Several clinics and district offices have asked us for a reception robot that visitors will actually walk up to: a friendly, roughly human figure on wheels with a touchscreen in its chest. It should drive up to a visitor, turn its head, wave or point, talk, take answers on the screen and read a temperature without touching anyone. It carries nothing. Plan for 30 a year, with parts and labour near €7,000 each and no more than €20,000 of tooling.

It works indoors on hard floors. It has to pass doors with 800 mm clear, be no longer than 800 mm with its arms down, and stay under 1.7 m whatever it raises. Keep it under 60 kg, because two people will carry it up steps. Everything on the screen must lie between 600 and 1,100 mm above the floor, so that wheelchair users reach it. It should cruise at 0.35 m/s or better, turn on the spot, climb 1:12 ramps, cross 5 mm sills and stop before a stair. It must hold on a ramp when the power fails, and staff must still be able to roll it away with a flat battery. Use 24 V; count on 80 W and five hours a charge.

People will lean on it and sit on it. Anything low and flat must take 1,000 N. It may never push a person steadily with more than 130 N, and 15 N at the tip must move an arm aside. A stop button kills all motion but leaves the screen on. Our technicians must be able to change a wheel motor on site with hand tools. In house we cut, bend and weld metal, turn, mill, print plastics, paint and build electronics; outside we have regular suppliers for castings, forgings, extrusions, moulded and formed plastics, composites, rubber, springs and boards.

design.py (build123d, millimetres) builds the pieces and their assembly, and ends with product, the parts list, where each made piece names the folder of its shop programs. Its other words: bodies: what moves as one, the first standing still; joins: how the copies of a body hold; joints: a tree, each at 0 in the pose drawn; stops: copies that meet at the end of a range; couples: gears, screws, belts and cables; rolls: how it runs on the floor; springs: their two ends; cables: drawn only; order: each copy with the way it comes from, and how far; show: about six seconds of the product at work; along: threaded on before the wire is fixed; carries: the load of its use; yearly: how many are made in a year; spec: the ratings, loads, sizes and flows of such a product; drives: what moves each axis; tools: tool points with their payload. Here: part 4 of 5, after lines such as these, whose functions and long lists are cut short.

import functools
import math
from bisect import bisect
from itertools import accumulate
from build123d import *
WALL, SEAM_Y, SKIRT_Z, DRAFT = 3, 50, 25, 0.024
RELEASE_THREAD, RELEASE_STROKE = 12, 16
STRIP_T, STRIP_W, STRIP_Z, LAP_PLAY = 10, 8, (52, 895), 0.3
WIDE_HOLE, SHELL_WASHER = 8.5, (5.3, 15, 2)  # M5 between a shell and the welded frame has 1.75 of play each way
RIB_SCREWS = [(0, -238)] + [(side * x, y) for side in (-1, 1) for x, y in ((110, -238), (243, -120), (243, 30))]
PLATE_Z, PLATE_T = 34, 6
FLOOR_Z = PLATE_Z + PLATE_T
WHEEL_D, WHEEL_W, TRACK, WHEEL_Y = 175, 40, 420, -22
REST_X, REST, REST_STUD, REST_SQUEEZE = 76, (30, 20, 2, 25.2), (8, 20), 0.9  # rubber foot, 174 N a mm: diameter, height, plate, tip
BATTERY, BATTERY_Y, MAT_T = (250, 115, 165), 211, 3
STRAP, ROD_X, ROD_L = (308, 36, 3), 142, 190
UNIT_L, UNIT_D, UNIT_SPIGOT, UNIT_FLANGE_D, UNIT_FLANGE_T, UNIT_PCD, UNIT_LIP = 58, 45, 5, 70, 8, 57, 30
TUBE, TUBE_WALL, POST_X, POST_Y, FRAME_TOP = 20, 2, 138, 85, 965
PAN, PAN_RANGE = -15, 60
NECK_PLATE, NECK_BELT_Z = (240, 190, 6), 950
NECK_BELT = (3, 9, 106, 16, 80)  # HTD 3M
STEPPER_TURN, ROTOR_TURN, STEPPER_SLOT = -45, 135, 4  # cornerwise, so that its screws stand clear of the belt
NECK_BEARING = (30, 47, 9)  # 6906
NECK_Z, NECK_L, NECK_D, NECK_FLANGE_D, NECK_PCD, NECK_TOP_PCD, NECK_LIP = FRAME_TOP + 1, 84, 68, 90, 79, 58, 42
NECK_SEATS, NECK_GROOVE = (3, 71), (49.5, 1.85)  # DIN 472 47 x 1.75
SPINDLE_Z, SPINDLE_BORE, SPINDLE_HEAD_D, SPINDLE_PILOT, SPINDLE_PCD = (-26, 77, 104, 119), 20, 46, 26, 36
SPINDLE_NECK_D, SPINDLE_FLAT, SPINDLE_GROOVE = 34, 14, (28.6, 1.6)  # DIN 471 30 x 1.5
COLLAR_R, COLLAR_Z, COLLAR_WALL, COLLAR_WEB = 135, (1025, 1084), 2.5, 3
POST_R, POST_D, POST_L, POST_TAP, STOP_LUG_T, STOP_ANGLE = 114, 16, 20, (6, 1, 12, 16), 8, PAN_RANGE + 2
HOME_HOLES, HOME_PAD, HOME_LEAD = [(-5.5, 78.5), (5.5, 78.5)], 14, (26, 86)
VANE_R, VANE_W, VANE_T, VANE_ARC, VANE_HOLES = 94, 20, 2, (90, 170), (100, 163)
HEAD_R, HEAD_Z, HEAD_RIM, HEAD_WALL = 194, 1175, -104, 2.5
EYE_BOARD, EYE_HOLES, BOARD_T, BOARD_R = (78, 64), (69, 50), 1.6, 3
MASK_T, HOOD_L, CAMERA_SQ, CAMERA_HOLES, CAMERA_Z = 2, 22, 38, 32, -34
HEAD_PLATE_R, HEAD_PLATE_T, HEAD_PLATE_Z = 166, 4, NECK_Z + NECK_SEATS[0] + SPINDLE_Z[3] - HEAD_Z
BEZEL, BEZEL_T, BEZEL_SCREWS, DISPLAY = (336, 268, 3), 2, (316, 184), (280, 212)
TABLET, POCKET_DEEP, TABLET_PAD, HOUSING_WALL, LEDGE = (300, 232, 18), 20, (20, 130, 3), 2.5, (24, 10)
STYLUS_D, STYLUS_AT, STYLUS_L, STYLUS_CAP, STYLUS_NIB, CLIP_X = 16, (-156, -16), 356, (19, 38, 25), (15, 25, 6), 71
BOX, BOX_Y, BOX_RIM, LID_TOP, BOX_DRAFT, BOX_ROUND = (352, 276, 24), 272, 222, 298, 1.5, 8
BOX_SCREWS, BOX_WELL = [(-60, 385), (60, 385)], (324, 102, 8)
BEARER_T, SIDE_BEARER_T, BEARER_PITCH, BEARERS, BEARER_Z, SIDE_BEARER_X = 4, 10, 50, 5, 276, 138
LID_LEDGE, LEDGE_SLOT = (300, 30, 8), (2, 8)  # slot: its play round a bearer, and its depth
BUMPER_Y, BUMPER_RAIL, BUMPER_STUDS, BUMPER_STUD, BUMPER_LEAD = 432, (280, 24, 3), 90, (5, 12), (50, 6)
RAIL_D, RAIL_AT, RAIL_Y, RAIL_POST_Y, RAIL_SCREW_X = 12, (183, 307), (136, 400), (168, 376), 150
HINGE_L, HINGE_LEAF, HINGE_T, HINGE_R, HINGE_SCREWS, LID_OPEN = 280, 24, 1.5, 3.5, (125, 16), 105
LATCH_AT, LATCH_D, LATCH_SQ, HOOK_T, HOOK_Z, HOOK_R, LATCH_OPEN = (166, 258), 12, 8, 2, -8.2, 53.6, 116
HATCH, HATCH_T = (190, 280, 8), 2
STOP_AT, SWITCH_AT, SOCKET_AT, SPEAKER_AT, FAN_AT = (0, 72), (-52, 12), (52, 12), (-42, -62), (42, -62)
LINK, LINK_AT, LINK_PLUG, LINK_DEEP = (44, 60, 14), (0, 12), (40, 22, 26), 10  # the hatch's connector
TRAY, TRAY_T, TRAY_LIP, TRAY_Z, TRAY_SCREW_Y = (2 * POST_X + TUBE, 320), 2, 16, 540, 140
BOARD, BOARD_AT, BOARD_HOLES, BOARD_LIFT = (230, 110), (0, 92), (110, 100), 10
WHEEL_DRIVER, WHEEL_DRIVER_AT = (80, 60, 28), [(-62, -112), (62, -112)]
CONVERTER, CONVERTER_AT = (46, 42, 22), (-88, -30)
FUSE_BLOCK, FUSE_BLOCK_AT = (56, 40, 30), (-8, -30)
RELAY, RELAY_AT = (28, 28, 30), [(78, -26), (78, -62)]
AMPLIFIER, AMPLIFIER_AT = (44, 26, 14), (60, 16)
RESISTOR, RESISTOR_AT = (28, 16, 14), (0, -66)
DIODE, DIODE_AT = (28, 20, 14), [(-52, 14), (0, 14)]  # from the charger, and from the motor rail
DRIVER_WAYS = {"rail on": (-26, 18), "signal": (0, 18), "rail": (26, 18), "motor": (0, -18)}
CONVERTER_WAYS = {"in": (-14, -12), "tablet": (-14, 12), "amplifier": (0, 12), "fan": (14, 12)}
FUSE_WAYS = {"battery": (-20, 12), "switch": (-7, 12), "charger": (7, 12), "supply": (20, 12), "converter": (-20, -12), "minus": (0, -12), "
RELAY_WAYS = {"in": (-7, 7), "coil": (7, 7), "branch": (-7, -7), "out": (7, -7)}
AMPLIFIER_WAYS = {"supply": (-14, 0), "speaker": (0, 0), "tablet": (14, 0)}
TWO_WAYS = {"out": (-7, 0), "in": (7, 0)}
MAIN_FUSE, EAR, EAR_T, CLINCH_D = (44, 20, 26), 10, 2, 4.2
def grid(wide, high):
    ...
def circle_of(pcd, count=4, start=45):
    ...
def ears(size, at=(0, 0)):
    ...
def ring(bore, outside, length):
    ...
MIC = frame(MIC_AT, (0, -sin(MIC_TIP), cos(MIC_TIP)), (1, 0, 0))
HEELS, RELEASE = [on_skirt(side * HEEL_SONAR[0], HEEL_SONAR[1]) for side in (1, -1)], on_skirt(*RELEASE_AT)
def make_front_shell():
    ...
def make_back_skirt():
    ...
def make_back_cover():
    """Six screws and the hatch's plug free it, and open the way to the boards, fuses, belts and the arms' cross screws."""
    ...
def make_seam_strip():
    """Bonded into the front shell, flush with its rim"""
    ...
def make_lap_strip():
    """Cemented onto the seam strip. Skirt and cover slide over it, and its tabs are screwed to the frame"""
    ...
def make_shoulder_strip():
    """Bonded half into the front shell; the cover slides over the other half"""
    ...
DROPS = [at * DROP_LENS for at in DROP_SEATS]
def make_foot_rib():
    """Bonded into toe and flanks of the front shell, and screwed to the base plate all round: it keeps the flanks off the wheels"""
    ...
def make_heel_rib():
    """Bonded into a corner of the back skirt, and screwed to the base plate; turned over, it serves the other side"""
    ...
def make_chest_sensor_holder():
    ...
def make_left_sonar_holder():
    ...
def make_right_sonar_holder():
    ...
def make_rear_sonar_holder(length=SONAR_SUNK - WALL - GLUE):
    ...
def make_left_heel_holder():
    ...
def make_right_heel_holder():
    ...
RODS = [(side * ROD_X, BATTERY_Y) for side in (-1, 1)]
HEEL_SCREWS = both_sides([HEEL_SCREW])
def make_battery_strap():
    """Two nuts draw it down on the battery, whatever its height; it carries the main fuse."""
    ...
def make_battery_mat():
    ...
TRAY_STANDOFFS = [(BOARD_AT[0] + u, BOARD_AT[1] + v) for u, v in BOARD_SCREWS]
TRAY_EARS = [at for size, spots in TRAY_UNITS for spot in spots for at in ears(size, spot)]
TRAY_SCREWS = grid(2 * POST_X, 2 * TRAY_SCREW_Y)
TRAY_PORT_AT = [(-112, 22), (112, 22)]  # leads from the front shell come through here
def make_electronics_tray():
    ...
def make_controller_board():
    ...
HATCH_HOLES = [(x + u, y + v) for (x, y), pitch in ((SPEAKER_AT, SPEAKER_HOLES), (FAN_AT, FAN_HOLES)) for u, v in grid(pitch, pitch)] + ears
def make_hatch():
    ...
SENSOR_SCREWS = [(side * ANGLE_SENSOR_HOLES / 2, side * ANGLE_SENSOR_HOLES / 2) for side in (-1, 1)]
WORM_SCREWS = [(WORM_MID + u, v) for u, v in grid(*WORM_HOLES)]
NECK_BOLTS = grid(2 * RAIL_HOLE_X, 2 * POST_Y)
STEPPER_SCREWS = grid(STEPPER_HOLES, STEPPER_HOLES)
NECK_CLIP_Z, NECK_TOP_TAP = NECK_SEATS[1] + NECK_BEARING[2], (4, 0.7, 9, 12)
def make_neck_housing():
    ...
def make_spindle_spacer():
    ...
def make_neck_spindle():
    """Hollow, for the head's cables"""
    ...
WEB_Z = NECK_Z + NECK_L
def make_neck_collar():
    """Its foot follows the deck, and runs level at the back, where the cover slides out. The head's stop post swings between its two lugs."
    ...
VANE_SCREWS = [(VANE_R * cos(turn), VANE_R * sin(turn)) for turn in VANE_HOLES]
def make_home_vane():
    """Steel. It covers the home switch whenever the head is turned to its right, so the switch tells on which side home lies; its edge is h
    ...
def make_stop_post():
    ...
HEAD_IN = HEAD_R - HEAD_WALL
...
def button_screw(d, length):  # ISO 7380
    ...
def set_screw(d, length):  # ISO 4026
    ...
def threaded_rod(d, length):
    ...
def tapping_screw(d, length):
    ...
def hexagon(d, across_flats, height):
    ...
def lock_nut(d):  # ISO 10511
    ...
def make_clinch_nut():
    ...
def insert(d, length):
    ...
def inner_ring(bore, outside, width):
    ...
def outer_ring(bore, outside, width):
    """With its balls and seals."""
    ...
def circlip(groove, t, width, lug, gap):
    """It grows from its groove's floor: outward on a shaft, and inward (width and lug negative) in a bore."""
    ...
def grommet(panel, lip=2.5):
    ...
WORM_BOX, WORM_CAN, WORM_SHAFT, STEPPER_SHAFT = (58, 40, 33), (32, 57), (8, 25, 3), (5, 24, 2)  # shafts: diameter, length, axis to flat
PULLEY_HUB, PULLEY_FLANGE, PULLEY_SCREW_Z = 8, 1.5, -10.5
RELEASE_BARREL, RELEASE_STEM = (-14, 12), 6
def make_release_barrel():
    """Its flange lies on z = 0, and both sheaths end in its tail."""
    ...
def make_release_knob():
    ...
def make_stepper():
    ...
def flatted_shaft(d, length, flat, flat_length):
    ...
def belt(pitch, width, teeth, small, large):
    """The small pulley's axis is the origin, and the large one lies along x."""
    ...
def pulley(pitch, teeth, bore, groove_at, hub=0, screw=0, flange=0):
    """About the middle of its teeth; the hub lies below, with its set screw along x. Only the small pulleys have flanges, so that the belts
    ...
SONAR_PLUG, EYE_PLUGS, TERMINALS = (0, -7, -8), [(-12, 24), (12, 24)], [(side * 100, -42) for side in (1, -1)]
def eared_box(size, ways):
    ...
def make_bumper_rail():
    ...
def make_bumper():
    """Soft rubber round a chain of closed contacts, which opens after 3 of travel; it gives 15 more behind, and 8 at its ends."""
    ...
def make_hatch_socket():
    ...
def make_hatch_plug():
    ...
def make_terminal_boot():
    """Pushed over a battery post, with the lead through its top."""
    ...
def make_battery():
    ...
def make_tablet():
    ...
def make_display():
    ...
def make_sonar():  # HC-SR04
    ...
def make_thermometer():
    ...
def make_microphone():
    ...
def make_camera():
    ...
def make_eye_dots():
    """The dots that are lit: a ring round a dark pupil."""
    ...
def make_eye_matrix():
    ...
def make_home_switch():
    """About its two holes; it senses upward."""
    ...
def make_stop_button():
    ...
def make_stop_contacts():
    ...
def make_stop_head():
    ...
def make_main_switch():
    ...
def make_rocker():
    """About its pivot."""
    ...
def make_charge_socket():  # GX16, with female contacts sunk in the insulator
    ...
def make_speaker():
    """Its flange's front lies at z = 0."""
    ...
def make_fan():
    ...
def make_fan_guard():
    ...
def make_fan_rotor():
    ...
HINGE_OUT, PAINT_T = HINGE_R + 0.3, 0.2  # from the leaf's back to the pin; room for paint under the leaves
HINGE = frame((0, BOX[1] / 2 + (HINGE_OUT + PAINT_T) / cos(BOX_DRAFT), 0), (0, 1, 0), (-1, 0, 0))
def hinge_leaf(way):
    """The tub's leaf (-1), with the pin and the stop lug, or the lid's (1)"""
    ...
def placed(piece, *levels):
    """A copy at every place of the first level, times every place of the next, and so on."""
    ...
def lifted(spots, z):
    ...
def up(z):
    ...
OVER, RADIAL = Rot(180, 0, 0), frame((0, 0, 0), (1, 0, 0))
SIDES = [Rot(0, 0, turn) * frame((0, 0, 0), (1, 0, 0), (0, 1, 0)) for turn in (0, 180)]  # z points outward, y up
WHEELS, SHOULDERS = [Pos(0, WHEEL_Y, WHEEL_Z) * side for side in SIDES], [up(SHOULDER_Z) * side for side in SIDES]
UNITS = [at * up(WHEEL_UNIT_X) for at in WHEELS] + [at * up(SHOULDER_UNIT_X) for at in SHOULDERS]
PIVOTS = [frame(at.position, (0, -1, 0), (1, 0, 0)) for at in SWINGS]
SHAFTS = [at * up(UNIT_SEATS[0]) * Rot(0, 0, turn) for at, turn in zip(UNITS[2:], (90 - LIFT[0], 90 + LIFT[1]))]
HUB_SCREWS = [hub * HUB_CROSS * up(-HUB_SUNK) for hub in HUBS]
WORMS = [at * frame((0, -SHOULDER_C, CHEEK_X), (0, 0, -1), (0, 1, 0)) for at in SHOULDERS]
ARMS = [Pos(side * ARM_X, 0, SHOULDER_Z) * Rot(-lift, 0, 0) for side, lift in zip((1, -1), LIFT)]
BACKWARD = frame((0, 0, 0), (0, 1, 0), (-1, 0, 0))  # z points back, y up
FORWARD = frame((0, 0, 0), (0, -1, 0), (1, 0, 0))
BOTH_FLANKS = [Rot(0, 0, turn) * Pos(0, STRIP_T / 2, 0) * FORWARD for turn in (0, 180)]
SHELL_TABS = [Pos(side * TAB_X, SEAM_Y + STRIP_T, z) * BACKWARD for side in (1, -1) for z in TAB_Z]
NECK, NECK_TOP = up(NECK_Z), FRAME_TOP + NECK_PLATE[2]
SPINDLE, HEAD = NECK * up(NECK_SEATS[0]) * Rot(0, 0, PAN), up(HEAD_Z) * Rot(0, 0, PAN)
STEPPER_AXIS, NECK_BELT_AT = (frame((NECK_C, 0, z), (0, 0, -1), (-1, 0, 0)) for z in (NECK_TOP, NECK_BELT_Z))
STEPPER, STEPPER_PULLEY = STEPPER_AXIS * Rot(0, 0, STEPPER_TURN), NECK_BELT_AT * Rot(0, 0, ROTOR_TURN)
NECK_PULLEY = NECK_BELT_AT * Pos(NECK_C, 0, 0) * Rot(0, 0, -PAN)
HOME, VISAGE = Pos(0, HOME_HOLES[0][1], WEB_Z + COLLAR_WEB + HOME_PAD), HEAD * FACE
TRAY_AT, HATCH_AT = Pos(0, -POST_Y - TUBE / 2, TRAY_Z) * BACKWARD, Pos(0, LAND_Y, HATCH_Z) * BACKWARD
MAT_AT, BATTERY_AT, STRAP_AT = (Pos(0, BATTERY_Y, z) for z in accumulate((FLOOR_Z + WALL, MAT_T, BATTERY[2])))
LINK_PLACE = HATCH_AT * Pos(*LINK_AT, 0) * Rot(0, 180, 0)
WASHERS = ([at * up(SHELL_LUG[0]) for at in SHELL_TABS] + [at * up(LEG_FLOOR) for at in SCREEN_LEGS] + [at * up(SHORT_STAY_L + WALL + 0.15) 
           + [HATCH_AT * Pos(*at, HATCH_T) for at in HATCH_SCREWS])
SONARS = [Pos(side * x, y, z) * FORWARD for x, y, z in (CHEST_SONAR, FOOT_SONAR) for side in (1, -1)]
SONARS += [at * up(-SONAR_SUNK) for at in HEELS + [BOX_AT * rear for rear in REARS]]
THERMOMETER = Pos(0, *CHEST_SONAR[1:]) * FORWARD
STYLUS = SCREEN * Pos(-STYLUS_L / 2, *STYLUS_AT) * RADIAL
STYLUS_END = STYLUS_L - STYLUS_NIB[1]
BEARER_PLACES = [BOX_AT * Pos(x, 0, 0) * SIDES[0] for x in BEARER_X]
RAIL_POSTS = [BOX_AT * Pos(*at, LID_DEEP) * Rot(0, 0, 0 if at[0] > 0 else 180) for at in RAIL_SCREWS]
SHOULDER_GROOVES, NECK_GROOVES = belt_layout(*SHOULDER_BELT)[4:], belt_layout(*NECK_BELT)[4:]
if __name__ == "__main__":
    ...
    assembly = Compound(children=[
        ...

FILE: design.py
        *placed(lock_nut(6), lifted(NECK_BOLTS, FRAME_TOP - TUBE), OVER),  # Neck nut
        *placed(make_neck_housing(), NECK),  # Neck housing
        *placed(cap_screw(4, 14), NECK, lifted(circle_of(NECK_PCD), UNIT_SPIGOT + UNIT_FLANGE_T)),  # Neck housing screw
        *placed(outer_ring(*NECK_BEARING), NECK, [up(z) for z in NECK_SEATS]),  # Neck outer ring
        *placed(inner_ring(*NECK_BEARING), NECK, [up(z) for z in NECK_SEATS]),  # Neck inner ring
        *placed(make_spindle_spacer(), NECK, up(NECK_SEATS[1]), OVER),  # Spindle spacer
        *placed(circlip(NECK_GROOVE[0], 1.75, -4.4, -6.4, 7.3), NECK, up(NECK_CLIP_Z)),  # Neck circlip
        *placed(make_neck_spindle(), SPINDLE),  # Neck spindle
        *placed(circlip(SPINDLE_GROOVE[0], 1.5, 3.5, 5, 4.2), SPINDLE, up(-1.5)),  # Spindle circlip
        *placed(pulley(NECK_BELT[0], NECK_BELT[4], NECK_BEARING[0], NECK_GROOVES[1] + PAN, 46, 4), NECK_PULLEY),  # Neck pulley
        *placed(set_screw(4, 8), NECK_PULLEY, up(PULLEY_SCREW_Z), RADIAL, up(SPINDLE_FLAT + 8)),  # Neck pulley screw
        *placed(make_stepper(), STEPPER),  # Stepper
        *placed(flatted_shaft(*STEPPER_SHAFT, 15), STEPPER_AXIS, Rot(0, 0, ROTOR_TURN)),  # Stepper shaft
        *placed(ring(3.2, 7, 0.5), STEPPER, lifted(STEPPER_SCREWS, NECK_PLATE[2])),  # Stepper washer
        *placed(cap_screw(3, 10), STEPPER, lifted(STEPPER_SCREWS, NECK_PLATE[2] + 0.5)),  # Stepper screw
        *placed(pulley(NECK_BELT[0], NECK_BELT[3], STEPPER_SHAFT[0], NECK_GROOVES[0] - ROTOR_TURN, 14, 3, PULLEY_FLANGE), STEPPER_PULLEY),  # Stepper pulley
        *placed(set_screw(3, 5), STEPPER_PULLEY, up(PULLEY_SCREW_Z), RADIAL, up(STEPPER_SHAFT[2] + 5)),  # Stepper pulley screw
        *placed(belt(*NECK_BELT), NECK_BELT_AT),  # Neck belt
        *placed(make_neck_collar()),  # Neck collar
        *placed(button_screw(4, 10), lifted(circle_of(NECK_TOP_PCD), WEB_Z + COLLAR_WEB)),  # Collar screw
        *placed(make_home_switch(), HOME),  # Home switch
        *placed(tapping_screw(2.9, 13), HOME, [(x, 0, 5) for x, _ in HOME_HOLES]),  # Home switch screw
        *placed(make_head_plate(), HEAD, up(HEAD_PLATE_Z)),  # Head plate
        *placed(cap_screw(4, 10), HEAD, lifted(circle_of(SPINDLE_PCD), DECK_TOP)),  # Head plate screw
        *placed(make_stop_post(), HEAD, (0, POST_R, HEAD_PLATE_Z - POST_L)),  # Stop post
        *placed(cap_screw(6, 12), HEAD, (0, POST_R, DECK_TOP)),  # Stop screw
        *placed(make_home_vane(), HEAD, up(HEAD_PLATE_Z - VANE_T)),  # Home vane
        *placed(button_screw(3, 6), HEAD, lifted(VANE_SCREWS, DECK_TOP)),  # Vane screw
        *placed(make_head_front(), HEAD),  # Head front
        *placed(make_head_back(), HEAD),  # Head back
        *placed(make_head_hoop(), HEAD, (0, STRIP_T / 2, 0), FORWARD),  # Head hoop
        *placed(make_head_lug(), HEAD, [Rot(0, 0, 180), Rot(0, 0, 0)]),  # Head lug
        *placed(tapping_screw(3.5, 16), HEAD, lifted(HEAD_PLATE_SCREWS, HEAD_PLATE_Z), OVER),  # Lug screw
        *placed(insert(4, 8), HEAD, LUG_WAYS, up(HEAD_IN - 0.3)),  # Lug insert
        *placed(button_screw(4, 10), HEAD, LUG_WAYS, up(HEAD_R)),  # Head screw
        *placed(make_crown_knob(), HEAD),  # Crown knob
        *placed(insert(4, 8), HEAD, [up(HEAD_R + 0.2) * OVER, up(HEAD_IN - 0.3)]),  # Knob insert
        *placed(set_screw(4, 20), HEAD, up(HEAD_R + 8.5)),  # Knob stud
        *placed(make_visor(), VISAGE, up(MASK_Z)),  # Visor
        *placed(make_face_bracket(), VISAGE),  # Face bracket
        *placed(make_eye_board(), VISAGE, lifted(EYES, EYE_Z - BOARD_T)),  # Eye board
        *placed(make_eye_matrix(), VISAGE, lifted(EYES, EYE_Z)),  # Eye matrix
        *placed(make_eye_dots(), VISAGE, lifted(EYES, EYE_Z)),  # Eye dots
        *placed(tapping_screw(2.9, 9.5), VISAGE, lifted(EYE_SCREWS, EYE_Z - BOARD_T), OVER),  # Eye screw
        *placed(make_camera(), VISAGE, up(CAMERA_Z)),  # Camera
        *placed(tapping_screw(2.2, 6.5), VISAGE, lifted(CAMERA_SCREWS, CAMERA_Z - BOARD_T), OVER),  # Camera screw
        *placed(make_electronics_tray(), TRAY_AT),  # Electronics tray
        *placed(button_screw(4, 30), TRAY_AT, lifted(TRAY_SCREWS, -TRAY_T), OVER),  # Tray screw
        *placed(lock_nut(4), TRAY_AT, lifted(TRAY_SCREWS, TUBE)),  # Tray nut
        *placed(make_clinch_nut(), TRAY_AT, lifted(TRAY_EARS, -TRAY_T), OVER),  # Clinch nut
        *placed(grommet(TRAY_T), TRAY_AT, TRAY_PORT_AT),  # Tray grommet
        *placed(ring(3, CLINCH_D, BOARD_LIFT + TRAY_T), TRAY_AT, lifted(TRAY_STANDOFFS, -TRAY_T)),  # Standoff
        *placed(make_controller_board(), TRAY_AT, (*BOARD_AT, BOARD_LIFT)),  # Controller board
        *placed(button_screw(3, 6), TRAY_AT, lifted(TRAY_STANDOFFS, BOARD_LIFT + BOARD_T)),  # Board screw
        *placed(eared_box(WHEEL_DRIVER, DRIVER_WAYS), TRAY_AT, WHEEL_DRIVER_AT),  # Wheel driver
        *placed(eared_box(CONVERTER, CONVERTER_WAYS), TRAY_AT, CONVERTER_AT),  # Converter
        *placed(eared_box(FUSE_BLOCK, FUSE_WAYS), TRAY_AT, FUSE_BLOCK_AT),  # Fuse block
        *placed(eared_box(RELAY, RELAY_WAYS), TRAY_AT, RELAY_AT),  # Stop relay
        *placed(eared_box(AMPLIFIER, AMPLIFIER_WAYS), TRAY_AT, AMPLIFIER_AT),  # Amplifier
        *placed(eared_box(RESISTOR, TWO_WAYS), TRAY_AT, RESISTOR_AT),  # Precharge resistor
        *placed(eared_box(DIODE, TWO_WAYS), TRAY_AT, DIODE_AT),  # Charge diode
        *placed(button_screw(3, 6), TRAY_AT, lifted(TRAY_EARS, EAR_T)),  # Unit screw
        *placed(make_front_shell()),  # Front shell
        *placed(make_seam_strip(), (0, SEAM_Y - STRIP_T / 2, 0), BOTH_FLANKS),  # Seam strip
        *placed(make_lap_strip(), (0, SEAM_Y + STRIP_T / 2, 0), BOTH_FLANKS),  # Lap strip
        *placed(make_shoulder_strip(), (0, SEAM_Y, 0), BOTH_FLANKS),  # Shoulder strip
        *placed(insert(5, 10), SHELL_TABS),  # Tab insert
        *placed(ring(*SHELL_WASHER), WASHERS),  # Shell washer
        *placed(button_screw(5, 25), WASHERS[:4], up(SHELL_WASHER[2])),  # Tab screw
        *placed(make_foot_rib(), up(FLOOR_Z)),  # Foot rib
        *placed(make_heel_rib(), [up(FLOOR_Z), up(FLOOR_Z + STRIP_T) * Rot(0, 180, 0)]),  # Heel rib
        *placed(insert(4, 8), lifted(RIB_SCREWS + HEEL_SCREWS, FLOOR_Z), OVER),  # Rib insert
        *placed(button_screw(4, 12), lifted(RIB_SCREWS + HEEL_SCREWS, PLATE_Z), OVER),  # Rib screw
        *placed(make_chest_sensor_holder()),  # Chest sensor holder
        *placed(make_left_sonar_holder()),  # Left sonar holder
        *placed(make_right_sonar_holder()),  # Right sonar holder
        *placed(make_left_heel_holder()),  # Left heel holder
        *placed(make_right_heel_holder()),  # Right heel holder
        *placed(make_rear_sonar_holder(), SONARS[6:]),  # Rear sonar holder
        *placed(make_sonar(), SONARS),  # Sonar
        *placed(make_thermometer(), THERMOMETER),  # Thermometer
        *placed(make_microphone(), MIC),  # Microphone
        *placed(make_screen_housing(), SCREEN),  # Screen housing
        *placed(cap_screw(5, 16), WASHERS[4:8], up(SHELL_WASHER[2])),  # Screen screw
        *placed(insert(3, 6), SCREEN, lifted(grid(*BEZEL_SCREWS), -BEZEL_T)),  # Bezel insert
        *placed(make_tablet_pad(), SCREEN, [(side * (TABLET[0] - LEDGE[0]) / 2, 0, -BEZEL_T - POCKET_DEEP) for side in (-1, 1)]),  # Tablet pad
        *placed(make_tablet(), SCREEN, up(-BEZEL_T)),  # Tablet
        *placed(make_display(), SCREEN, up(-BEZEL_T)),  # Display
        *placed(make_bezel(), SCREEN, up(-BEZEL_T)),  # Bezel
        *placed(button_screw(3, 8), SCREEN, grid(*BEZEL_SCREWS)),  # Bezel screw
        *placed(make_stylus_clip(), SCREEN, [(side * CLIP_X, *STYLUS_AT) for side in (1, -1)]),  # Stylus clip
        *placed(make_stylus_rod(), STYLUS, up(STYLUS_CAP[1] - STYLUS_CAP[2])),  # Stylus rod
        *placed(make_stylus_cap(), STYLUS, [up(0), up(STYLUS_END) * OVER]),  # Stylus cap
        *placed(make_stylus_nib(), STYLUS, up(STYLUS_END)),  # Stylus nib
        *placed(make_back_skirt()),  # Back skirt
        *placed(make_release_barrel(), RELEASE),  # Release barrel
        *placed(make_release_knob(), RELEASE),  # Release knob
        *placed(hexagon(RELEASE_THREAD, 15, 3), RELEASE, up(-WALL - 0.2), OVER, Rot(0, 0, 30)),  # Release nut
        *placed(make_back_cover()),  # Back cover
        *placed(button_screw(5, 12), WASHERS[8:12], up(SHELL_WASHER[2])),  # Back screw
        *placed(make_hatch(), HATCH_AT),  # Hatch
        *placed(button_screw(5, 16), WASHERS[12:], up(SHELL_WASHER[2])),  # Hatch screw
        *placed(make_stop_button(), HATCH_AT, (*STOP_AT, HATCH_T)),  # Stop button
        *placed(make_stop_head(), HATCH_AT, (*STOP_AT, HATCH_T)),  # Stop button head
        *placed(ring(22, 29, 6), HATCH_AT, (*STOP_AT, -6)),  # Stop button nut
        *placed(make_stop_contacts(), HATCH_AT, (*STOP_AT, HATCH_T)),  # Stop button contacts
        *placed(make_main_switch(), HATCH_AT, (*SWITCH_AT, HATCH_T)),  # Main switch
        *placed(make_rocker(), HATCH_AT, (*SWITCH_AT, HATCH_T + 1.1), Rot(0, -8, 0)),  # Rocker
        *placed(make_charge_socket(), HATCH_AT, SOCKET_AT),  # Charge socket
        *placed(hexagon(16, 18, 2), HATCH_AT, (*SOCKET_AT, HATCH_T)),  # Charge socket nut
        *placed(make_speaker(), HATCH_AT, SPEAKER_AT),  # Speaker
        *placed(button_screw(3, 10), HATCH_AT, lifted(HATCH_HOLES[:4], HATCH_T)),  # Speaker screw
        *placed(make_fan(), HATCH_AT, FAN_AT),  # Fan

        *placed(make_fan_rotor(), HATCH_AT, FAN_AT),  # Fan rotor
        *placed(make_fan_guard(), HATCH_AT, (*FAN_AT, -15)),  # Fan guard
        *placed(button_screw(3, 25), HATCH_AT, lifted(HATCH_HOLES[4:8], HATCH_T)),  # Fan screw
        *placed(make_hatch_socket(), LINK_PLACE),  # Hatch socket
        *placed(make_hatch_plug(), LINK_PLACE, up(LINK[2] - LINK_DEEP)),  # Hatch plug
        *placed(button_screw(3, 10), HATCH_AT, lifted(HATCH_HOLES[8:], HATCH_T)),  # Socket screw
        *placed(lock_nut(3), HATCH_AT, lifted(HATCH_HOLES[:4], -3) + lifted(HATCH_HOLES[4:8], -16.5) + lifted(HATCH_HOLES[8:], -EAR_T), OVER),  # Hatch nut
        *placed(make_box_tub(), BOX_AT),  # Box tub
        *placed(button_screw(5, 10), lifted(BOX_SCREWS, FLOOR_Z + WALL)),  # Tub screw
        *placed(grommet(WALL), BOX_AT, GROMMETS),  # Tub grommet
        *placed(make_bumper_rail(), BOX_AT, BUMPER),  # Bumper rail
        *placed(make_bumper(), BOX_AT),  # Bumper
        *placed(lock_nut(5), BOX_AT, BUMPER_HOLES, up(-WALL), OVER),  # Bumper nut
        *placed(make_latch_keeper(), BOX_AT, KEEPER, up(-WALL - 0.1)),  # Latch keeper
        *placed(make_battery_mat(), MAT_AT),  # Battery mat
        *placed(make_battery(), BATTERY_AT),  # Battery
        *placed(make_terminal_boot(), BATTERY_AT, lifted(TERMINALS, BATTERY[2])),  # Terminal boot
        *placed(make_battery_strap(), STRAP_AT),  # Battery strap
        *placed(threaded_rod(6, ROD_L), lifted(RODS, PLATE_Z + ROD_L)),  # Battery rod
        *placed(ring(6.4, 18, 1.6), lifted(RODS, FLOOR_Z + WALL)),  # Rod washer
        *placed(hexagon(6, 10, 5.2), lifted(RODS, FLOOR_Z + WALL + 1.6)),  # Rod nut
        *placed(lock_nut(6), STRAP_AT, [(x, 0, STRAP[2]) for x, _ in RODS]),  # Strap nut
        *placed(eared_box(MAIN_FUSE, TWO_WAYS), STRAP_AT, up(STRAP[2])),  # Main fuse
        *placed(button_screw(3, 5), STRAP_AT, lifted(ears(MAIN_FUSE), STRAP[2] + EAR_T)),  # Fuse screw
        *placed(make_box_lid(), BOX_AT),  # Box lid
        *placed(make_lid_bearer(), BEARER_PLACES[:BEARERS]),  # Lid bearer
        *placed(make_side_bearer(), BEARER_PLACES[BEARERS:]),  # Side bearer
        *placed(make_lid_ledge(), BOX_AT, LEDGES, (0, 0.1, -WALL - 0.1 - LID_LEDGE[2])),  # Lid ledge
        *placed(make_lid_guide(), BOX_AT, LID_GUIDES, up(-WALL - 0.1)),  # Lid guide
        *placed(hinge_leaf(-1), BOX_AT, HINGE),  # Tub leaf
        *placed(hinge_leaf(1), BOX_AT, HINGE),  # Lid leaf
        *placed(make_hinge_strip(), BOX_AT, [on_wall(90, 0, BOX_RIM + way * HINGE_SCREWS[1]) for way in (-1, 1)], up(-WALL), OVER),  # Hinge strip
        *placed(button_screw(4, 10), BOX_AT, HINGE_HOLES[0] + HINGE_HOLES[1], up(PAINT_T + HINGE_T)),  # Hinge screw
        *placed(make_rail_post(), RAIL_POSTS),  # Rail post
        *placed(tapping_screw(3.5, 13), RAIL_POSTS, up(-WALL), OVER),  # Rail screw
        *placed(make_lid_rail(), [(side * RAIL_AT[0], RAIL_Y[0], RAIL_AT[1]) for side in (1, -1)], BACKWARD),  # Lid rail
        *placed(make_latch_lever(), BOX_AT, LATCH),  # Latch lever
        *placed(make_latch_washer(), BOX_AT, LATCH, up(HOOK_Z)),  # Latch washer
        *placed(make_latch_hook(), BOX_AT, LATCH, up(HOOK_Z - HOOK_T)),  # Latch hook
        *placed(ring(3.7, 11, 0.8), BOX_AT, LATCH, up(HOOK_Z - HOOK_T), OVER),  # Hook washer
        *placed(tapping_screw(3.5, 13), BOX_AT, LATCH, up(HOOK_Z - HOOK_T - 0.8), OVER),  # Hook screw
    ])


# ---------------------------------------------------------------- Product
def one(*names):
    return [f"{name}-1" for name in names]


def some(name, count, group=0):
    """The copies of one side, or of one castor: the first count of them, the second count, and so on."""
    return [f"{name}-{group * count + k + 1}" for k in range(count)]


def each(group, *names):
    return [f"{name}-{group + 1}" for name in names]


def point(place, at=(0, 0, 0)):
    return [round(v, 3) for v in (place * Pos(*at)).position]


def toward(place, way=(0, 0, 1)):
    return [round(v, 5) for v in (place * Pos(*way)).position - place.position]


def put(copies, place=Location(), way=1, travel=60):
    """A step of assembly, from the side that the place's z points to, or (way = -1) from the other."""
    return {"put": copies, "from": toward(place, (0, 0, way)), "travel": travel}


def moved(copies, *path):
    return {"put": copies, "path": [list(move) for move in path]}


def aside(name, first, *steps):
    return {"group": name, "steps": [{"put": first}, *steps]}


def tapped(d, pitch, start, end, male=False):
    return {"male": male, "d": d, "pitch": pitch, "from": list(start), "to": list(end)}


def unit(name, material, **parts):
    """The pieces of one bought unit: finish, grams, and threads if it has any."""
    return {piece.replace("_", " "): {"bought": name, "material": material, "finish": finish, "grams": grams, **({"threads": threads} if threads else {})}
            for piece, (finish, grams, *threads) in parts.items()}


def springy(name):
    return {"flexible": True} if name.endswith(("clip", "grommet", "belt", "tie")) else {}


def hub_thread(d, pitch, hub, bore):
    return tapped(d, pitch, (hub / 2, 0, PULLEY_SCREW_Z), (bore / 2, 0, PULLEY_SCREW_Z))


ALUMINIUM, SHEET, STEEL = "aluminium 6061-T6", "aluminium 5052-H32", "mild steel S235"
WHITE, BLUE, BLACK, FRAME_GREY = "#eeeadc paint", "#1aa0e6 paint", "black paint", "dark grey paint"
MADE = {("ABS", WHITE): ["Front shell", "Back skirt", "Back cover", "Head front", "Head back", "Box lid"],
        ("ABS", BLUE): ["Box tub"],
        ("ABS", "white plastic"): ["Seam strip", "Lap strip", "Shoulder strip", "Foot rib", "Heel rib", "Head hoop", "Stylus cap", "Lid ledge"],
        ("ABS", "black plastic"): ["Stylus nib"],
        ("PA6", WHITE): ["Arm"],
        ("PA12", WHITE): ["Neck collar", "Crown knob", "Rail post"],
        ("PA12", BLUE): ["Shoulder cap", "Stylus clip"],
        ("PA12", BLACK): ["Screen housing", "Face bracket", "Latch lever"],
        ("PA12", "white plastic"): ["Head lug", "Chest sensor holder", "Left sonar holder", "Right sonar holder", "Left heel holder", "Right heel holder",
                                    "Rear sonar holder", "Drop sensor seat", "Latch keeper", "Lid guide"],
        ("acrylic", "clear"): ["Stylus rod"],
        ("acrylic", "smoked dark grey, clear"): ["Visor"],
        (ALUMINIUM, "aluminium"): ["Base plate", "Drive plate", "Wheel carrier", "Cable stop", "Castor arm", "Pivot fork", "Wheel housing", "Bearing housing", "Shoulder plate", "Arm hub",
                                   "Neck plate", "Neck housing", "Neck spindle", "Axle spacer", "Shaft spacer", "Spindle spacer", "Magnet holder", "Hinge strip", "Lid rail", "Lid bearer", "Side bearer"],
        (SHEET, "aluminium"): ["Motor mount", "Sensor bridge", "Head plate", "Electronics tray"],
        (SHEET, BLACK): ["Bezel"],
        (SHEET, WHITE): ["Hatch"],
        (STEEL, FRAME_GREY): ["Post", "Cross rail", "Side rail", "Foot bar", "Stay", "Short stay", "Shell lug"],
        (STEEL, "zinc steel"): ["Rear castor bridge", "Spring guide", "Battery strap", "Slip washer", "Stop post", "Home vane", "Latch hook"],
        ("spring steel", "zinc steel"): ["Castor spring"],
        ("steel C45", "blackened steel"): ["Axle", "Shoulder shaft"],
        ("foam", "dark grey rubber"): ["Tablet pad"],
        ("rubber EPDM", "black rubber"): ["Latch washer"],
        ("rubber", "black rubber"): ["Battery mat"],
        ("phenolic laminate", "brown plastic"): ["Slip lining"],
        ("felt", "grey felt"): ["Felt ring"],
        ("FR4", "green"): ["Controller board", "Eye board"]}
STANDARD = {"ISO4762 M3x10": ["Stepper screw"], "ISO4762 M4x8": ["Worm screw", "Sensor bridge screw"],
            "ISO4762 M4x10": ["Mount screw", "Head plate screw"], "ISO4762 M4x14": ["Neck housing screw"], "ISO4762 M5x16": ["Housing screw", "Screen screw", "Carrier screw", "Fork screw"],
            "ISO4762 M5x60": ["Gearmotor screw", "Guide screw"], "ISO4762 M6x12": ["Stop screw"], "ISO4762 M6x16": ["Castor bolt"], "ISO4762 M6x20": ["Drive screw"],
            "ISO4762 M6x35": ["Neck bolt"], "ISO4762 M6x40": ["Shoulder bolt"], "ISO4762 M8x25": ["Foot bolt"], "ROD M6x190": ["Battery rod"],
            "ISO7380 M3x5": ["Fuse screw"], "ISO7380 M3x6": ["Angle sensor screw", "Board screw", "Unit screw", "Vane screw"], "ISO7380 M3x8": ["Bezel screw"],
            "ISO7380 M3x10": ["Speaker screw", "Socket screw"], "ISO7380 M3x25": ["Fan screw"],
            "ISO7380 M4x10": ["Collar screw", "Head screw", "Hinge screw"], "ISO7380 M4x12": ["Rib screw"], "ISO7380 M4x30": ["Tray screw"],
            "ISO7380 M5x10": ["Tub screw"], "ISO7380 M5x12": ["Back screw", "Bridge screw"], "ISO7380 M5x16": ["Hatch screw"], "ISO7380 M5x25": ["Tab screw"], "ISO7380 M6x12": ["Wheel screw"],
            "ISO10642 M5x16": ["Hub screw"], "ISO10642 M5x20": ["Hub cross screw"],
            "ISO4026 M3x5": ["Stepper pulley screw"], "ISO4026 M4x8": ["Worm pulley screw", "Neck pulley screw"], "ISO4026 M4x20": ["Knob stud"],
            "TAPPING 2.2x6.5": ["Camera screw"], "TAPPING 2.9x9.5": ["Eye screw", "Drop sensor screw"], "TAPPING 2.9x13": ["Home switch screw"],
            "TAPPING 3.5x13": ["Rail screw", "Hook screw"], "TAPPING 3.5x16": ["Lug screw"],
            "ISO10511 M3": ["Hatch nut"], "ISO10511 M4": ["Tray nut"], "ISO7040 M5": ["Bumper nut"], "ISO7040 M6": ["Castor nut", "Shoulder nut", "Neck nut", "Strap nut"],
            "ISO7040 M8": ["Foot nut", "Pivot nut"], "ISO4032 M6": ["Rod nut"], "ISO4032 M8": ["Rest nut"], "ISO4035 M16x1.5": ["Slip nut"], "CLINCH M3": ["Clinch nut"], "ISO7089 M3": ["Stepper washer"],
            "INSERT M3x6": ["Bezel insert"], "INSERT M4x8": ["Lug insert", "Rib insert", "Knob insert"], "INSERT M5x10": ["Cap insert", "Tab insert"], "STANDOFF M3x12": ["Standoff"],
            "ISO2338 5x16": ["Carrier dowel", "Fork dowel"], "BEARING 6202": ["Outer ring", "Inner ring"]}
SPRUNG = "blackened spring steel"
SAFETY_EDGE = "safety edge 32 x 26 with normally closed contact chain, 30 V 0.5 A, corners formed to order, on a rail with three M5 studs"
PULL_CONTROL = "twin Bowden pull control with twist lock, barrel M12 x 1, stroke 16, with screw nipples"
UNITS_BOUGHT = {
    **unit("ball bearing 6906-2RS, 30 x 47 x 9", "bearing steel 100Cr6", Neck_outer_ring=("ground steel", 33), Neck_inner_ring=("ground steel", 15)),
    **unit("bore circlip DIN 472 35 x 1.5, groove 37 x 1.6", "spring steel", Bore_circlip=(SPRUNG, 3.3)),
    **unit("bore circlip DIN 472 47 x 1.75, groove 49.5 x 1.85", "spring steel", Neck_circlip=(SPRUNG, 6.5)),
    **unit("shaft circlip DIN 471 15 x 1, groove 14.3 x 1.1", "spring steel", Shaft_circlip=(SPRUNG, 0.7)),
    **unit("shaft circlip DIN 471 30 x 1.5, groove 28.6 x 1.6", "spring steel", Spindle_circlip=(SPRUNG, 3.2)),
    **unit("disc spring DIN 2093 C, 31.5 x 16.3 x 0.8, 690 N", "spring steel", Disc_spring=(SPRUNG, 3.6)),
    **unit("parallel key DIN6885 A 5 x 5 x 16, steel C45", "steel C45", Key=("bright steel", 2.9)),
    **unit("large washer DIN 440 M6, 22 x 2, zinc steel", "mild steel", Wheel_washer=("zinc steel", 5.4)),
    **unit("large or penny washer ISO7093 M3.5, 11 x 0.8, zinc steel", "mild steel", Hook_washer=("zinc steel", 0.5)),
    **unit("disc magnet 6 x 3, N35, magnetised across its diameter", "neodymium", Magnet=("nickel", 0.6)),
    **unit("heavy washer DIN 7349 M5, 15 x 2, zinc steel", "mild steel", Shell_washer=("zinc steel", 2.4)),
    **unit("flanged plain bush 10 x 12 x 10, flange 18, plastic", "pa6, filled", Pivot_bush=("dark grey plastic", 0.7)),
    **unit("shoulder screw ISO 7379 10 x 70, M8", "alloy steel", Pivot_screw=("blackened steel", 57, tapped(8, 1.25, (0, 0, -2.8), (0, 0, -13), True))),
    **unit("large washer ISO7093 M6, 18 x 1.6, zinc steel", "mild steel", Rod_washer=("zinc steel", 2.8)),
    **unit("nylon tie 4.8 wide for cables, 220 N", "pa66", Cable_tie=("black plastic", 1)),
    **unit("rubber foot with stud 30 x 20, M8 x 20, 39 kg", "zinc steel", Rest_stud=("zinc steel", 16.3, tapped(8, 1.25, (0, 0, 0), (0, 0, REST_STUD[1]), True))),
    **unit("rubber foot with stud 30 x 20, M8 x 20, 39 kg", "rubber", Rubber_rest=("black rubber", 13)),
    **unit(SAFETY_EDGE, "aluminium and steel",
           Bumper_rail=("aluminium", 60, *[tapped(5, 0.8, (k * BUMPER_STUDS, 0, 0), (k * BUMPER_STUDS, 0, -BUMPER_STUD[1]), True) for k in (-1, 0, 1)])),
    **unit(SAFETY_EDGE, "rubber", Bumper=("black rubber", 150)),
    **unit(PULL_CONTROL, "zinc steel", Release_barrel=("zinc steel", 20, tapped(RELEASE_THREAD, 1, (0, 0, 0), (0, 0, RELEASE_BARREL[0]), True)),
           Release_knob=("white plastic", 12), Release_nut=("zinc steel", 2, tapped(RELEASE_THREAD, 1, (0, 0, 0), (0, 0, 3)))),
    **unit("rubber grommet for a 20 mm hole, 20 x 15, 2 mm panel", "rubber", Tray_grommet=("black rubber", 2)),
    **unit("rubber grommet for a 20 mm hole, 20 x 15, 3 mm panel", "rubber", Tub_grommet=("black rubber", 2.2)),
    **unit("rubber grommet for a 20 mm hole, 20 x 15, 6 mm panel", "rubber", Neck_grommet=("black rubber", 2.7)),
    **unit("insulating boot for a 14 mm battery post", "rubber", Terminal_boot=("black rubber", 1.6)),
    **unit("stop hinge 280 x 48 x 1.5, opens 105 degrees", "stainless steel 304", Tub_leaf=("stainless steel", 125), Lid_leaf=("stainless steel", 95)),
    **unit("swivel castor, top plate 60 x 60, 50 x 20 rubber, 40 kg", "zinc steel", Castor_plate=("zinc steel", 86), Castor_fork=("zinc steel", 93)),
    **unit("swivel castor, top plate 60 x 60, 50 x 20 rubber, 40 kg", "rubber", Castor_wheel=("grey", 33)),
    **unit("drive wheel 175 x 40, rubber on aluminium, keyed bore 15, 120 kg", "aluminium", Wheel_centre=("aluminium", 460)),
    **unit("drive wheel 175 x 40, rubber on aluminium, keyed bore 15, 120 kg", "rubber", Tyre=("black rubber", 320)),
    **unit("brushless gear motor 24 V 60 W 3.8 A with Hall sensors and spring-applied brake (24 V 6 W, 0.1 N m, release lever with contact), 80 mm gearhead 4GN 50:1, 60 rpm, 8 N m, keyed shaft 10",
           "aluminium and steel", Wheel_gearmotor=("dark grey paint", 2255), Wheel_gearmotor_shaft=("ground steel", 35), Brake_lever=("zinc steel", 45)),
    **unit("worm gear motor 24 V 1.2 A 20 rpm, 3.2 N m, self-locking, 58 x 40, shaft 8 mm", "zinc alloy and steel",
           Shoulder_gearmotor=("zinc steel", 400, *[tapped(4, 0.7, (*at, 0), (*at, -7)) for at in WORM_SCREWS]), Shoulder_gearmotor_shaft=("ground steel", 17)),
    **unit("stepper motor NEMA 17 with socket, 60 long, 2.1 A, 0.65 N m, D shaft 5", "laminated steel",
           Stepper=("black paint", 496, *[tapped(3, 0.5, (*at, 0), (*at, -4.5)) for at in STEPPER_SCREWS]), Stepper_shaft=("ground steel", 6)),
    **unit("timing belt HTD 5M, 9 wide, endless, 350 long, 70 teeth", "rubber", Shoulder_belt=("black rubber", 11)),
    **unit("timing belt HTD 3M, 9 wide, endless, 318 long, 106 teeth", "rubber", Neck_belt=("black rubber", 7)),
    **unit("timing pulley HTD 5M, 48 teeth, 9 mm belt, no flanges, plain bore 16", "aluminium", Shoulder_pulley=("aluminium", 150)),
    **unit("timing pulley HTD 5M, 24 teeth, 9 mm belt, bore 8", "aluminium", Worm_pulley=("aluminium", 46, hub_thread(4, 0.7, 22, WORM_SHAFT[0]))),
    **unit("timing pulley HTD 3M, 80 teeth, 9 mm belt, no flanges, bore 30", "aluminium", Neck_pulley=("aluminium", 158, hub_thread(4, 0.7, 46, NECK_BEARING[0]))),
    **unit("timing pulley HTD 3M, 16 teeth, 9 mm belt, hub 14, bore 5", "aluminium", Stepper_pulley=("aluminium", 9, hub_thread(3, 0.5, 14, STEPPER_SHAFT[0]))),
    **unit("LiFePO4 battery 25.6 V 20 Ah with protection board and thermistor, 250 x 115 x 165", "ABS case", Battery=("dark grey plastic", 5600)),
    **unit("fuse holder with 20 A blade fuse, 32 V", "pa6", Main_fuse=("black plastic", 35)),
    **unit("blade fuse block 32 V with negative bar and four separate ways: 15 A, 5 A, 5 A and 3 A", "pa6", Fuse_block=("black plastic", 70)),
    **unit("power relay, coil 24 V, normally open contact 40 A with two output tabs, with flange", "pa6", Stop_relay=("black plastic", 40)),
    **unit("wirewound resistor 47 ohm 25 W in an aluminium housing", "aluminium", Precharge_resistor=("aluminium", 14)),
    **unit("Schottky blocking diode module 60 V 10 A, with flange", "aluminium", Charge_diode=("black anodised aluminium", 18)),
    **unit("latching keyed connector pair with flange, 2 poles of 25 A and 12 of 7 A", "pa66", Hatch_socket=("black plastic", 38), Hatch_plug=("black plastic", 28)),
    **unit("infrared drop sensor with flange, background suppression, range 20 to 150 mm, 2 ms, output high on the floor, 5 V", "ABS case", Drop_sensor=("black plastic", 4)),
    **unit("brushless motor driver 24 V, 8 A, 12 A peak, with Hall inputs, braking and a driving current limit set by signal", "aluminium", Wheel_driver=("black anodised aluminium", 160)),
    **unit("DC-DC converter 24 V to 12 V, 5 A", "aluminium", Converter=("aluminium", 75)),
    **unit("audio amplifier module 12 V, 5 W", "pa6", Amplifier=("blue plastic", 18)),
    **unit("touch tablet computer, 14 inch 4:3, 12 V 25 W, with USB and audio sockets", "ABS case", Tablet=("black plastic", 1050), Display=("#44805a plastic", 300)),
    **unit("ultrasonic ranging module HC-SR04, 5 V", "FR4 and aluminium", Sonar=("#3a3a3a paint", 8.5)),
    **unit("infrared thermometer module MLX90614 in a window housing, 5 V", "ABS case", Thermometer=("black plastic", 9)),
    **unit("electret microphone for a 14.5 mm panel hole", "ABS case", Microphone=("black plastic", 5)),
    **unit("USB camera board 38 x 38, 1280 x 720, M12 lens, 5 V", "FR4 and glass", Camera=("black plastic", 14)),
    **unit("LED dot matrix 8 x 8, red, 60 x 60", "epoxy", Eye_matrix=("black plastic", 20), Eye_dots=("#ff2030 plastic", 10)),
    **unit("absolute magnetic angle sensor module AS5600, 5 V, with M3 spacers", "FR4",
           Angle_sensor=("green", 4, *[tapped(3, 0.5, (*at, 0), (*at, 2 + BOARD_T)) for at in SENSOR_SCREWS])),
    **unit("inductive proximity switch 17 x 17, top sensing, 5 mm range, NPN, 5 to 30 V", "pbt", Home_switch=("orange plastic", 20)),
    **unit("emergency stop button for a 22.3 hole, latching 40 mm head, 2 NC 10 A", "pa6", Stop_button=("black plastic", 14, tapped(22, 1.5, (0, 0, -13), (0, 0, -0.5), True)),
           Stop_button_head=("red plastic", 14), Stop_button_contacts=("grey plastic", 28), Stop_button_nut=("grey plastic", 4, tapped(22, 1.5, (0, 0, 0), (0, 0, 6)))),
    **unit("snap-in rocker switch for a 28.5 x 22 cut-out, 2-pole, 24 V DC 20 A", "pa66", Main_switch=("black plastic", 11), Rocker=("black plastic", 3.6)),
    **unit("charging socket GX16, 3 sunk female contacts, 7 A", "zinc alloy, nickel plated", Charge_socket=("nickel", 12, tapped(16, 1, (0, 0, 0), (0, 0, 11.5), True)),
           Charge_socket_nut=("nickel", 1.4, tapped(16, 1, (0, 0, 0), (0, 0, 2)))),
    **unit("loudspeaker 66 square, 4 ohm, 5 W", "zinc steel", Speaker=("zinc steel", 138)),
    **unit("wire finger guard for a 60 mm fan", "zinc steel", Fan_guard=("chrome", 10)),
    **unit("fan 60 square, 15 deep, 12 V 1.6 W, 28 m3/h", "pbt, glass-filled", Fan=("black plastic", 24), Fan_rotor=("dark grey plastic", 17))}
HANDS, CASTOR_NAMES = ("left", "right"), ("front right castor", "front left castor", "rear right castor", "rear left castor")
HEEL_HOLDERS, LID_BEARERS = one("Left heel holder", "Right heel holder"), some("Lid bearer", BEARERS) + some("Side bearer", 2)
HOUSINGS, SPACERS = some("Wheel housing", 2) + some("Bearing housing", 2), some("Axle spacer", 2) + some("Shaft spacer", 2)


def bearing_steps(k):
    """Bearing unit k: two wheels, then two shoulders."""
    at = UNITS[k]
    return [[HOUSINGS[k]], put(each(2 * k + 1, "Outer ring", "Inner ring"), at, -1), put([SPACERS[k]], at, -1),
            put(each(2 * k, "Outer ring", "Inner ring"), at, -1), put(each(k, "Bore circlip"), at, -1)]


def wheel_drive(k):
    at, hand = WHEELS[k], HANDS[k]
    return [aside(f"{hand} carrier", each(k, "Wheel carrier"), put(some("Carrier dowel", 2, 2 * k), way=-1)),
            aside(f"{hand} drive plate", each(k, "Drive plate"), put(some("Carrier dowel", 2, 2 * k + 1)), put(each(k, "Cable stop")), put(some("Carrier screw", 5, k)[4:], way=-1)),
            aside(f"{hand} wheel drive", *bearing_steps(k), put(each(k, "Axle"), at, -1, 100), put(each(k, "Key"), at * RADIAL, 1, 20),
                  put([f"@{hand} carrier"], at, -1, 120), put(some("Housing screw", 4, k), at),
                  put(each(k, "Wheel gearmotor", "Wheel gearmotor shaft", "Brake lever"), at, -1), put(some("Gearmotor screw", 4, k), at, -1, 140),
                  put([f"@{hand} drive plate"], way=-1, travel=140), put(some("Carrier screw", 5, k)[:4], way=-1),
                  put(each(k, "Wheel centre", "Tyre"), at), put(each(k, "Wheel washer"), at), put(each(k, "Wheel screw"), at)),
            put([f"@{hand} wheel drive"], way=-1, travel=WHEEL_D + 5), put(some("Drive screw", 4, k), way=-1, travel=25)]


def castor_arm(k):
    at, hand = PIVOTS[k], HANDS[k]
    return [aside(f"{hand} fork", each(k, "Pivot fork"), put(some("Fork dowel", 2, k), way=-1)),
            aside(f"{hand} rest", each(k, "Rest stud", "Rubber rest"), put(each(k, "Rest nut"))),
            aside(f"{hand} castor arm", each(k, "Castor arm"), put(each(2 * k, "Pivot bush"), at), put(each(2 * k + 1, "Pivot bush"), at, -1), put([f"@{hand} rest"], way=-1),
                  put(each(1 - k, "Castor plate", "Castor fork", "Castor wheel"), way=-1), moved(some("Castor bolt", 4, 1 - k), (0, 0, -20), (0, 90, 0)),
                  put([f"@{hand} fork"], way=-1), put(each(k, "Pivot screw"), at, 1, 100), put(each(k, "Pivot nut"), at, -1)),
            put([f"@{hand} castor arm"], travel=100)]


def castor_bridge():
    return [aside("castor bridge", one("Rear castor bridge"), *[put(each(k, "Castor plate", "Castor fork", "Castor wheel"), way=-1) for k in (2, 3)],
                  moved(some("Castor bolt", 8, 1), (0, 0, -20), (0, 90, 0)), put(some("Castor nut", 8))),
            put(["@castor bridge"], travel=90), put(some("Bridge screw", 4))]


def drop_sensor(k):
    return aside(f"drop sensor {k + 1}", each(k, "Drop sensor seat"), put(each(k, "Drop sensor"), DROPS[k]), put(some("Drop sensor screw", 2, k), DROPS[k]))


def shoulder(k):
    at, hand = SHOULDERS[k], HANDS[k]
    slip = [f"Slip lining-{2 * k + 1}", *each(k, "Shoulder pulley"), f"Slip lining-{2 * k + 2}", *each(k, "Slip washer", "Disc spring", "Slip nut", "Magnet holder", "Magnet")]
    return [aside(f"{hand} worm drive", each(k, "Motor mount"), put(each(k, "Shoulder gearmotor", "Shoulder gearmotor shaft"), at), put(some("Worm screw", 4, k), at, -1),
                  put(each(k, "Worm pulley"), at, -1), put(each(k, "Worm pulley screw"), WORMS[k] * RADIAL, 1, 30), {"put": each(k, "Shoulder belt"), "in_place": "wound"}),
            aside(f"{hand} angle sensor", each(k, "Sensor bridge"), put(each(k, "Angle sensor"), at), put(some("Angle sensor screw", 2, k), at, -1)),
            aside(f"{hand} shoulder", *bearing_steps(k + 2), put(each(k, "Shoulder plate"), at, -1), put(some("Housing screw", 4, k + 2), at),
                  put(each(k, "Shoulder shaft"), at, -1, 100),
                  put(each(k, "Shaft circlip"), at), put(each(k + 2, "Key"), SHAFTS[k] * RADIAL, 1, 20),
                  *[put([copy], at, -1) for copy in slip], put([f"@{hand} worm drive"], at, -1, 90), put(some("Mount screw", 4, k), at, -1),
                  put([f"@{hand} angle sensor"], at, -1), put(some("Sensor bridge screw", 2, k), at, -1, 70)),
            put([f"@{hand} shoulder"], at, 1, 90), put(some("Shoulder bolt", 4, k), at),
            *[moved(some("Shoulder nut", 2, 2 * k + n), toward(at, (0, 0, -20)), toward(at, (way, 0, 0))) for n, way in enumerate((-450, 450))]]


def arm(k):
    at = SHOULDERS[k]
    return [aside(f"{HANDS[k]} arm", each(k, "Shoulder cap"), put(some("Cap insert", 4, k), at, -1), put(each(k, "Arm"), ARMS[k], -1), put(each(k, "Arm hub"), at, -1),
                  put(some("Hub screw", 4, k), at, -1), put(each(k, "Felt ring"), at, -1)),
            put([f"@{HANDS[k]} arm"], at), put(each(k, "Hub cross screw"), HUB_SCREWS[k], 1, 120)]


HEAD_BACK, LATCH_PLACE = HEAD * BACKWARD, BOX_AT * LATCH
# The robot is built on a stand that leaves its underside free
ORDER = [
    {"put": one("Base plate")},
    *castor_bridge(), *castor_arm(0), *castor_arm(1), put(some("Fork screw", 8), way=-1, travel=25),
    aside("frame", some("Foot bar", 2), put(some("Post", 4)), put(some("Cross rail", 4), BACKWARD), put(["Cross rail-5", "Cross rail-6"], FORWARD),
          put(["Side rail-1"], SIDES[1]), put(["Side rail-2"], SIDES[0]), put(some("Stay", 4) + some("Short stay", 4), BACKWARD), put(some("Stay", 4, 1), FORWARD),
          *[put(some("Shell lug", 2, k), SIDES[k]) for k in (0, 1)]),
    put(["@frame"], travel=160), put(some("Foot bolt", 4), way=-1, travel=26),
    *[moved(some("Foot nut", 4)[n::2], (0, 0, 80), (0, way, 0)) for n, way in enumerate((-250, 400))],
    *[put(some(name, 2), travel=110) for name in ("Castor spring", "Spring guide", "Guide screw")],
    *shoulder(0), *shoulder(1),
    aside("neck belt", one("Stepper pulley"), {"put": one("Neck belt"), "in_place": "wound"}),
    aside("neck", one("Neck housing"), put(one("Neck outer ring", "Neck inner ring"), travel=90), put(one("Spindle spacer"), travel=90),
          put(each(1, "Neck outer ring", "Neck inner ring")), put(one("Neck circlip")), put(one("Neck spindle"), travel=120), put(one("Spindle circlip"), way=-1),
          put(one("Neck plate"), way=-1), put(some("Neck housing screw", 4), travel=180), put(one("Neck grommet"), travel=140),
          put(one("Neck pulley"), way=-1), put(one("Neck pulley screw"), NECK_PULLEY * RADIAL, 1, 130),
          put(one("Stepper", "Stepper shaft")), put(["@neck belt"], way=-1), put(one("Stepper pulley screw"), STEPPER_PULLEY * RADIAL, 1, 20),
          put(some("Stepper washer", 4), way=-1), put(some("Stepper screw", 4), way=-1)),
    put(["@neck"]), put(some("Neck bolt", 4)), *[moved(some("Neck nut", 4)[n::2], (0, 0, -15), (0, way, 0)) for n, way in enumerate((-250, 400))],
    aside("tray", one("Electronics tray"), put(some("Standoff", 6) + some("Clinch nut", len(TRAY_EARS)), TRAY_AT, -1), put(some("Tray grommet", 2), TRAY_AT),
          put(some("Wheel driver", 2) + some("Stop relay", 2) + some("Charge diode", 2) + one("Converter", "Fuse block", "Amplifier", "Precharge resistor"), TRAY_AT),
          put(some("Unit screw", len(TRAY_EARS)), TRAY_AT),
          put(one("Controller board"), TRAY_AT), put(some("Board screw", 6), TRAY_AT)),
    put(["@tray"], FORWARD, 1, 90), put(some("Tray screw", 4), FORWARD),
    *[moved(some("Tray nut", 2, n), (0, 20, 0), (way, 0, 0)) for n, way in enumerate((250, -250))], {"put": some("Cable tie", 6), "in_place": "tied"},
    *[drop_sensor(k) for k in range(4)],
    aside("foot rib", one("Foot rib"), put(some("Rib insert", len(RIB_SCREWS)), way=-1), put(["@drop sensor 1"]), put(["@drop sensor 2"])),
    aside("screen housing", one("Screen housing"), put(some("Bezel insert", 4) + some("Tablet pad", 2), SCREEN), put(some("Stylus clip", 2), SCREEN * FORWARD)),
    aside("front", one("Front shell"), put(["@foot rib"], BACKWARD, 1, 320), put(some("Seam strip", 2) + some("Shoulder strip", 2), BACKWARD), put(some("Lap strip", 2), BACKWARD),
          put(some("Tab insert", 4), BACKWARD), put(one("Chest sensor holder", "Left sonar holder", "Right sonar holder"), BACKWARD, 1, 300),
          put(some("Sonar", 4) + one("Thermometer"), BACKWARD, 1, 300), put(one("Microphone"), MIC)),
    put(["@front"], FORWARD, 1, 330), put(some("Rib screw", len(RIB_SCREWS)), way=-1, travel=25), put(some("Shell washer", 4), BACKWARD), put(some("Tab screw", 4), BACKWARD),
    put(["@screen housing"], FORWARD, 1, 130), put(some("Shell washer", 4, 1), FORWARD, 1, 110), put(some("Screen screw", 4), FORWARD, 1, 110),
    put(one("Tablet", "Display"), SCREEN), put(one("Bezel"), SCREEN), put(some("Bezel screw", 4), SCREEN),
    aside("stylus", one("Stylus rod"), put(["Stylus cap-1"], STYLUS, -1), put(["Stylus cap-2"], STYLUS), put(one("Stylus nib"), STYLUS)), put(["@stylus"], SCREEN * FORWARD),
    *[aside(f"{HANDS[k]} heel", each(k, "Heel rib"), put(each(len(RIB_SCREWS) + k, "Rib insert"), way=-1)) for k in (0, 1)],
    aside("skirt", one("Back skirt"), put(["@left heel"], FORWARD), put(["@right heel"], FORWARD),
          *[put([copy], HEELS[k], -1) for k, holder in enumerate(HEEL_HOLDERS) for copy in (holder, f"Sonar-{k + 5}")],
          put(one("Release barrel", "Release knob"), RELEASE), put(one("Release nut"), RELEASE, -1)),
    moved(["@skirt"], (0, 130, 0), (0, 0, 100), (0, 250, 0)), put(some("Shell washer", 2, 5), BACKWARD), put(some("Back screw", 2, 1), BACKWARD),
    put([f"Rib screw-{len(RIB_SCREWS) + k}" for k in (1, 2)], way=-1, travel=25),
    aside("tub", one("Box tub"), put(some("Tub grommet", 3), BOX_AT * GROMMETS[0]), put(one("Latch keeper"), BOX_AT * KEEPER, -1), put(one("Hinge strip"), FORWARD),
          put(one("Bumper rail", "Bumper"), BOX_AT * BUMPER), put(some("Bumper nut", 3), BOX_AT * BUMPER, -1), put(["@drop sensor 3"], travel=200), put(["@drop sensor 4"], travel=200),
          put(some("Rear sonar holder", 2), SONARS[6], -1), put(some("Sonar", 2, 3), SONARS[6], -1)),
    moved(["@tub"], (0, 0, 70), (0, 300, 0)), *[put(some(name, 2), travel=200) for name in ("Tub screw", "Battery rod", "Rod washer", "Rod nut")],
    put(one("Battery mat"), travel=200),
    moved(one("Battery"), (0, 0, 200), (0, 200, 0)), put(some("Terminal boot", 2)),
    aside("strap", one("Battery strap"), put(one("Main fuse")), put(some("Fuse screw", 2))), put(["@strap"], travel=200), put(some("Strap nut", 2)),
    aside("lid", one("Box lid"), put(LID_BEARERS, way=-1, travel=90), *[put(each(k, "Lid ledge"), BOX_AT * at * FORWARD, 1, 70) for k, at in enumerate(LEDGES)],
          *[put(each(k, "Lid guide"), BOX_AT * at, -1) for k, at in enumerate(LID_GUIDES)],
          put(["Hinge strip-2"], FORWARD), put(one("Lid leaf", "Tub leaf"), BACKWARD), put(some("Hinge screw", 3, 1), BOX_AT * HINGE_HOLES[1][0]),
          put(some("Rail post", 4)), put(some("Rail screw", 4), way=-1, travel=90), put(some("Lid rail", 2), BACKWARD, 1, 280), put(one("Latch lever"), LATCH_PLACE),
          *[put([copy], LATCH_PLACE, -1) for copy in one("Latch washer", "Latch hook", "Hook washer", "Hook screw")]),
    moved(["@lid"], (0, 20, 0), (0, 0, 90), (0, 300, 0)), put(some("Hinge screw", 3), BOX_AT * HINGE_HOLES[0][0]),
    put(one("Neck collar"), travel=90), put(some("Collar screw", 4)), put(one("Home switch")), put(some("Home switch screw", 2)),
    *[aside(f"{HANDS[k]} eye", each(k, "Eye board"), put(each(k, "Eye matrix", "Eye dots"), VISAGE)) for k in (0, 1)],
    aside("face", one("Face bracket"), put(["@left eye"], VISAGE, -1), put(["@right eye"], VISAGE, -1), put(some("Eye screw", 8), VISAGE, -1),
          put(one("Camera"), VISAGE, -1), put(some("Camera screw", 2), VISAGE, -1)),
    aside("hoop", one("Head hoop"), put(["Knob insert-2"])),
    aside("head", one("Head front"), put(["@face"], HEAD_BACK, 1, 220), put(one("Visor"), VISAGE), put(one("Head lug"), HEAD_BACK, 1, 220),
          put(["@hoop"], HEAD_BACK),
          put(one("Head plate"), HEAD_BACK, 1, 200), put(["Head lug-2"], HEAD_BACK), put(some("Lug screw", 6), way=-1),
          *[put(each(k, "Lug insert"), HEAD * LUG_WAYS[k]) for k in (0, 1)], put(one("Stop post", "Home vane"), way=-1), put(one("Stop screw") + some("Vane screw", 2))),
    put(["@head"]), put(some("Head plate screw", 4), travel=30),
    put(one("Head back"), HEAD_BACK, 1, 220), *[put(each(k, "Head screw"), HEAD * LUG_WAYS[k]) for k in (0, 1)], put(one("Knob stud")),
    aside("knob", one("Crown knob"), put(one("Knob insert"), way=-1)), put(["@knob"]),
    *arm(0), *arm(1), *wheel_drive(0), *wheel_drive(1),
    put(one("Back cover"), BACKWARD, 1, 400), put(some("Shell washer", 2, 4), BACKWARD), put(some("Back screw", 2), BACKWARD),
    aside("hatch", one("Hatch"), put(one("Stop button", "Stop button head"), HATCH_AT), put(one("Stop button nut"), HATCH_AT, -1),
          put(one("Stop button contacts"), HATCH_AT, -1), put(one("Main switch", "Rocker"), HATCH_AT),
          put(one("Charge socket"), HATCH_AT, -1), put(one("Charge socket nut"), HATCH_AT), put(one("Speaker"), HATCH_AT, -1), put(one("Fan", "Fan rotor"), HATCH_AT, -1),
          put(one("Fan guard"), HATCH_AT, -1), put(one("Hatch socket", "Hatch plug"), HATCH_AT, -1),
          put(some("Speaker screw", 4) + some("Fan screw", 4) + some("Socket screw", 2), HATCH_AT), put(some("Hatch nut", len(HATCH_HOLES)), HATCH_AT, -1)),
    put(["@hatch"], HATCH_AT), put(some("Shell washer", 4, 3), HATCH_AT), put(some("Hatch screw", 4), HATCH_AT)]

# Each shoulder pulley and its linings stand in the arm's body, as they turn until the hub slips
BODIES = {"chassis": one("Base plate")}
JOINTS, COUPLES, DRIVES, SPRINGS, STOPS = [], [], [], [], []


def joint(name, on, moves, copies, place, way=(0, 0, 1), kind="hinge", **more):
    BODIES[moves] = copies
    JOINTS.append({"name": name, "type": kind, "on": on, "moves": moves, "at": point(place), "axis": toward(place, way), **more})
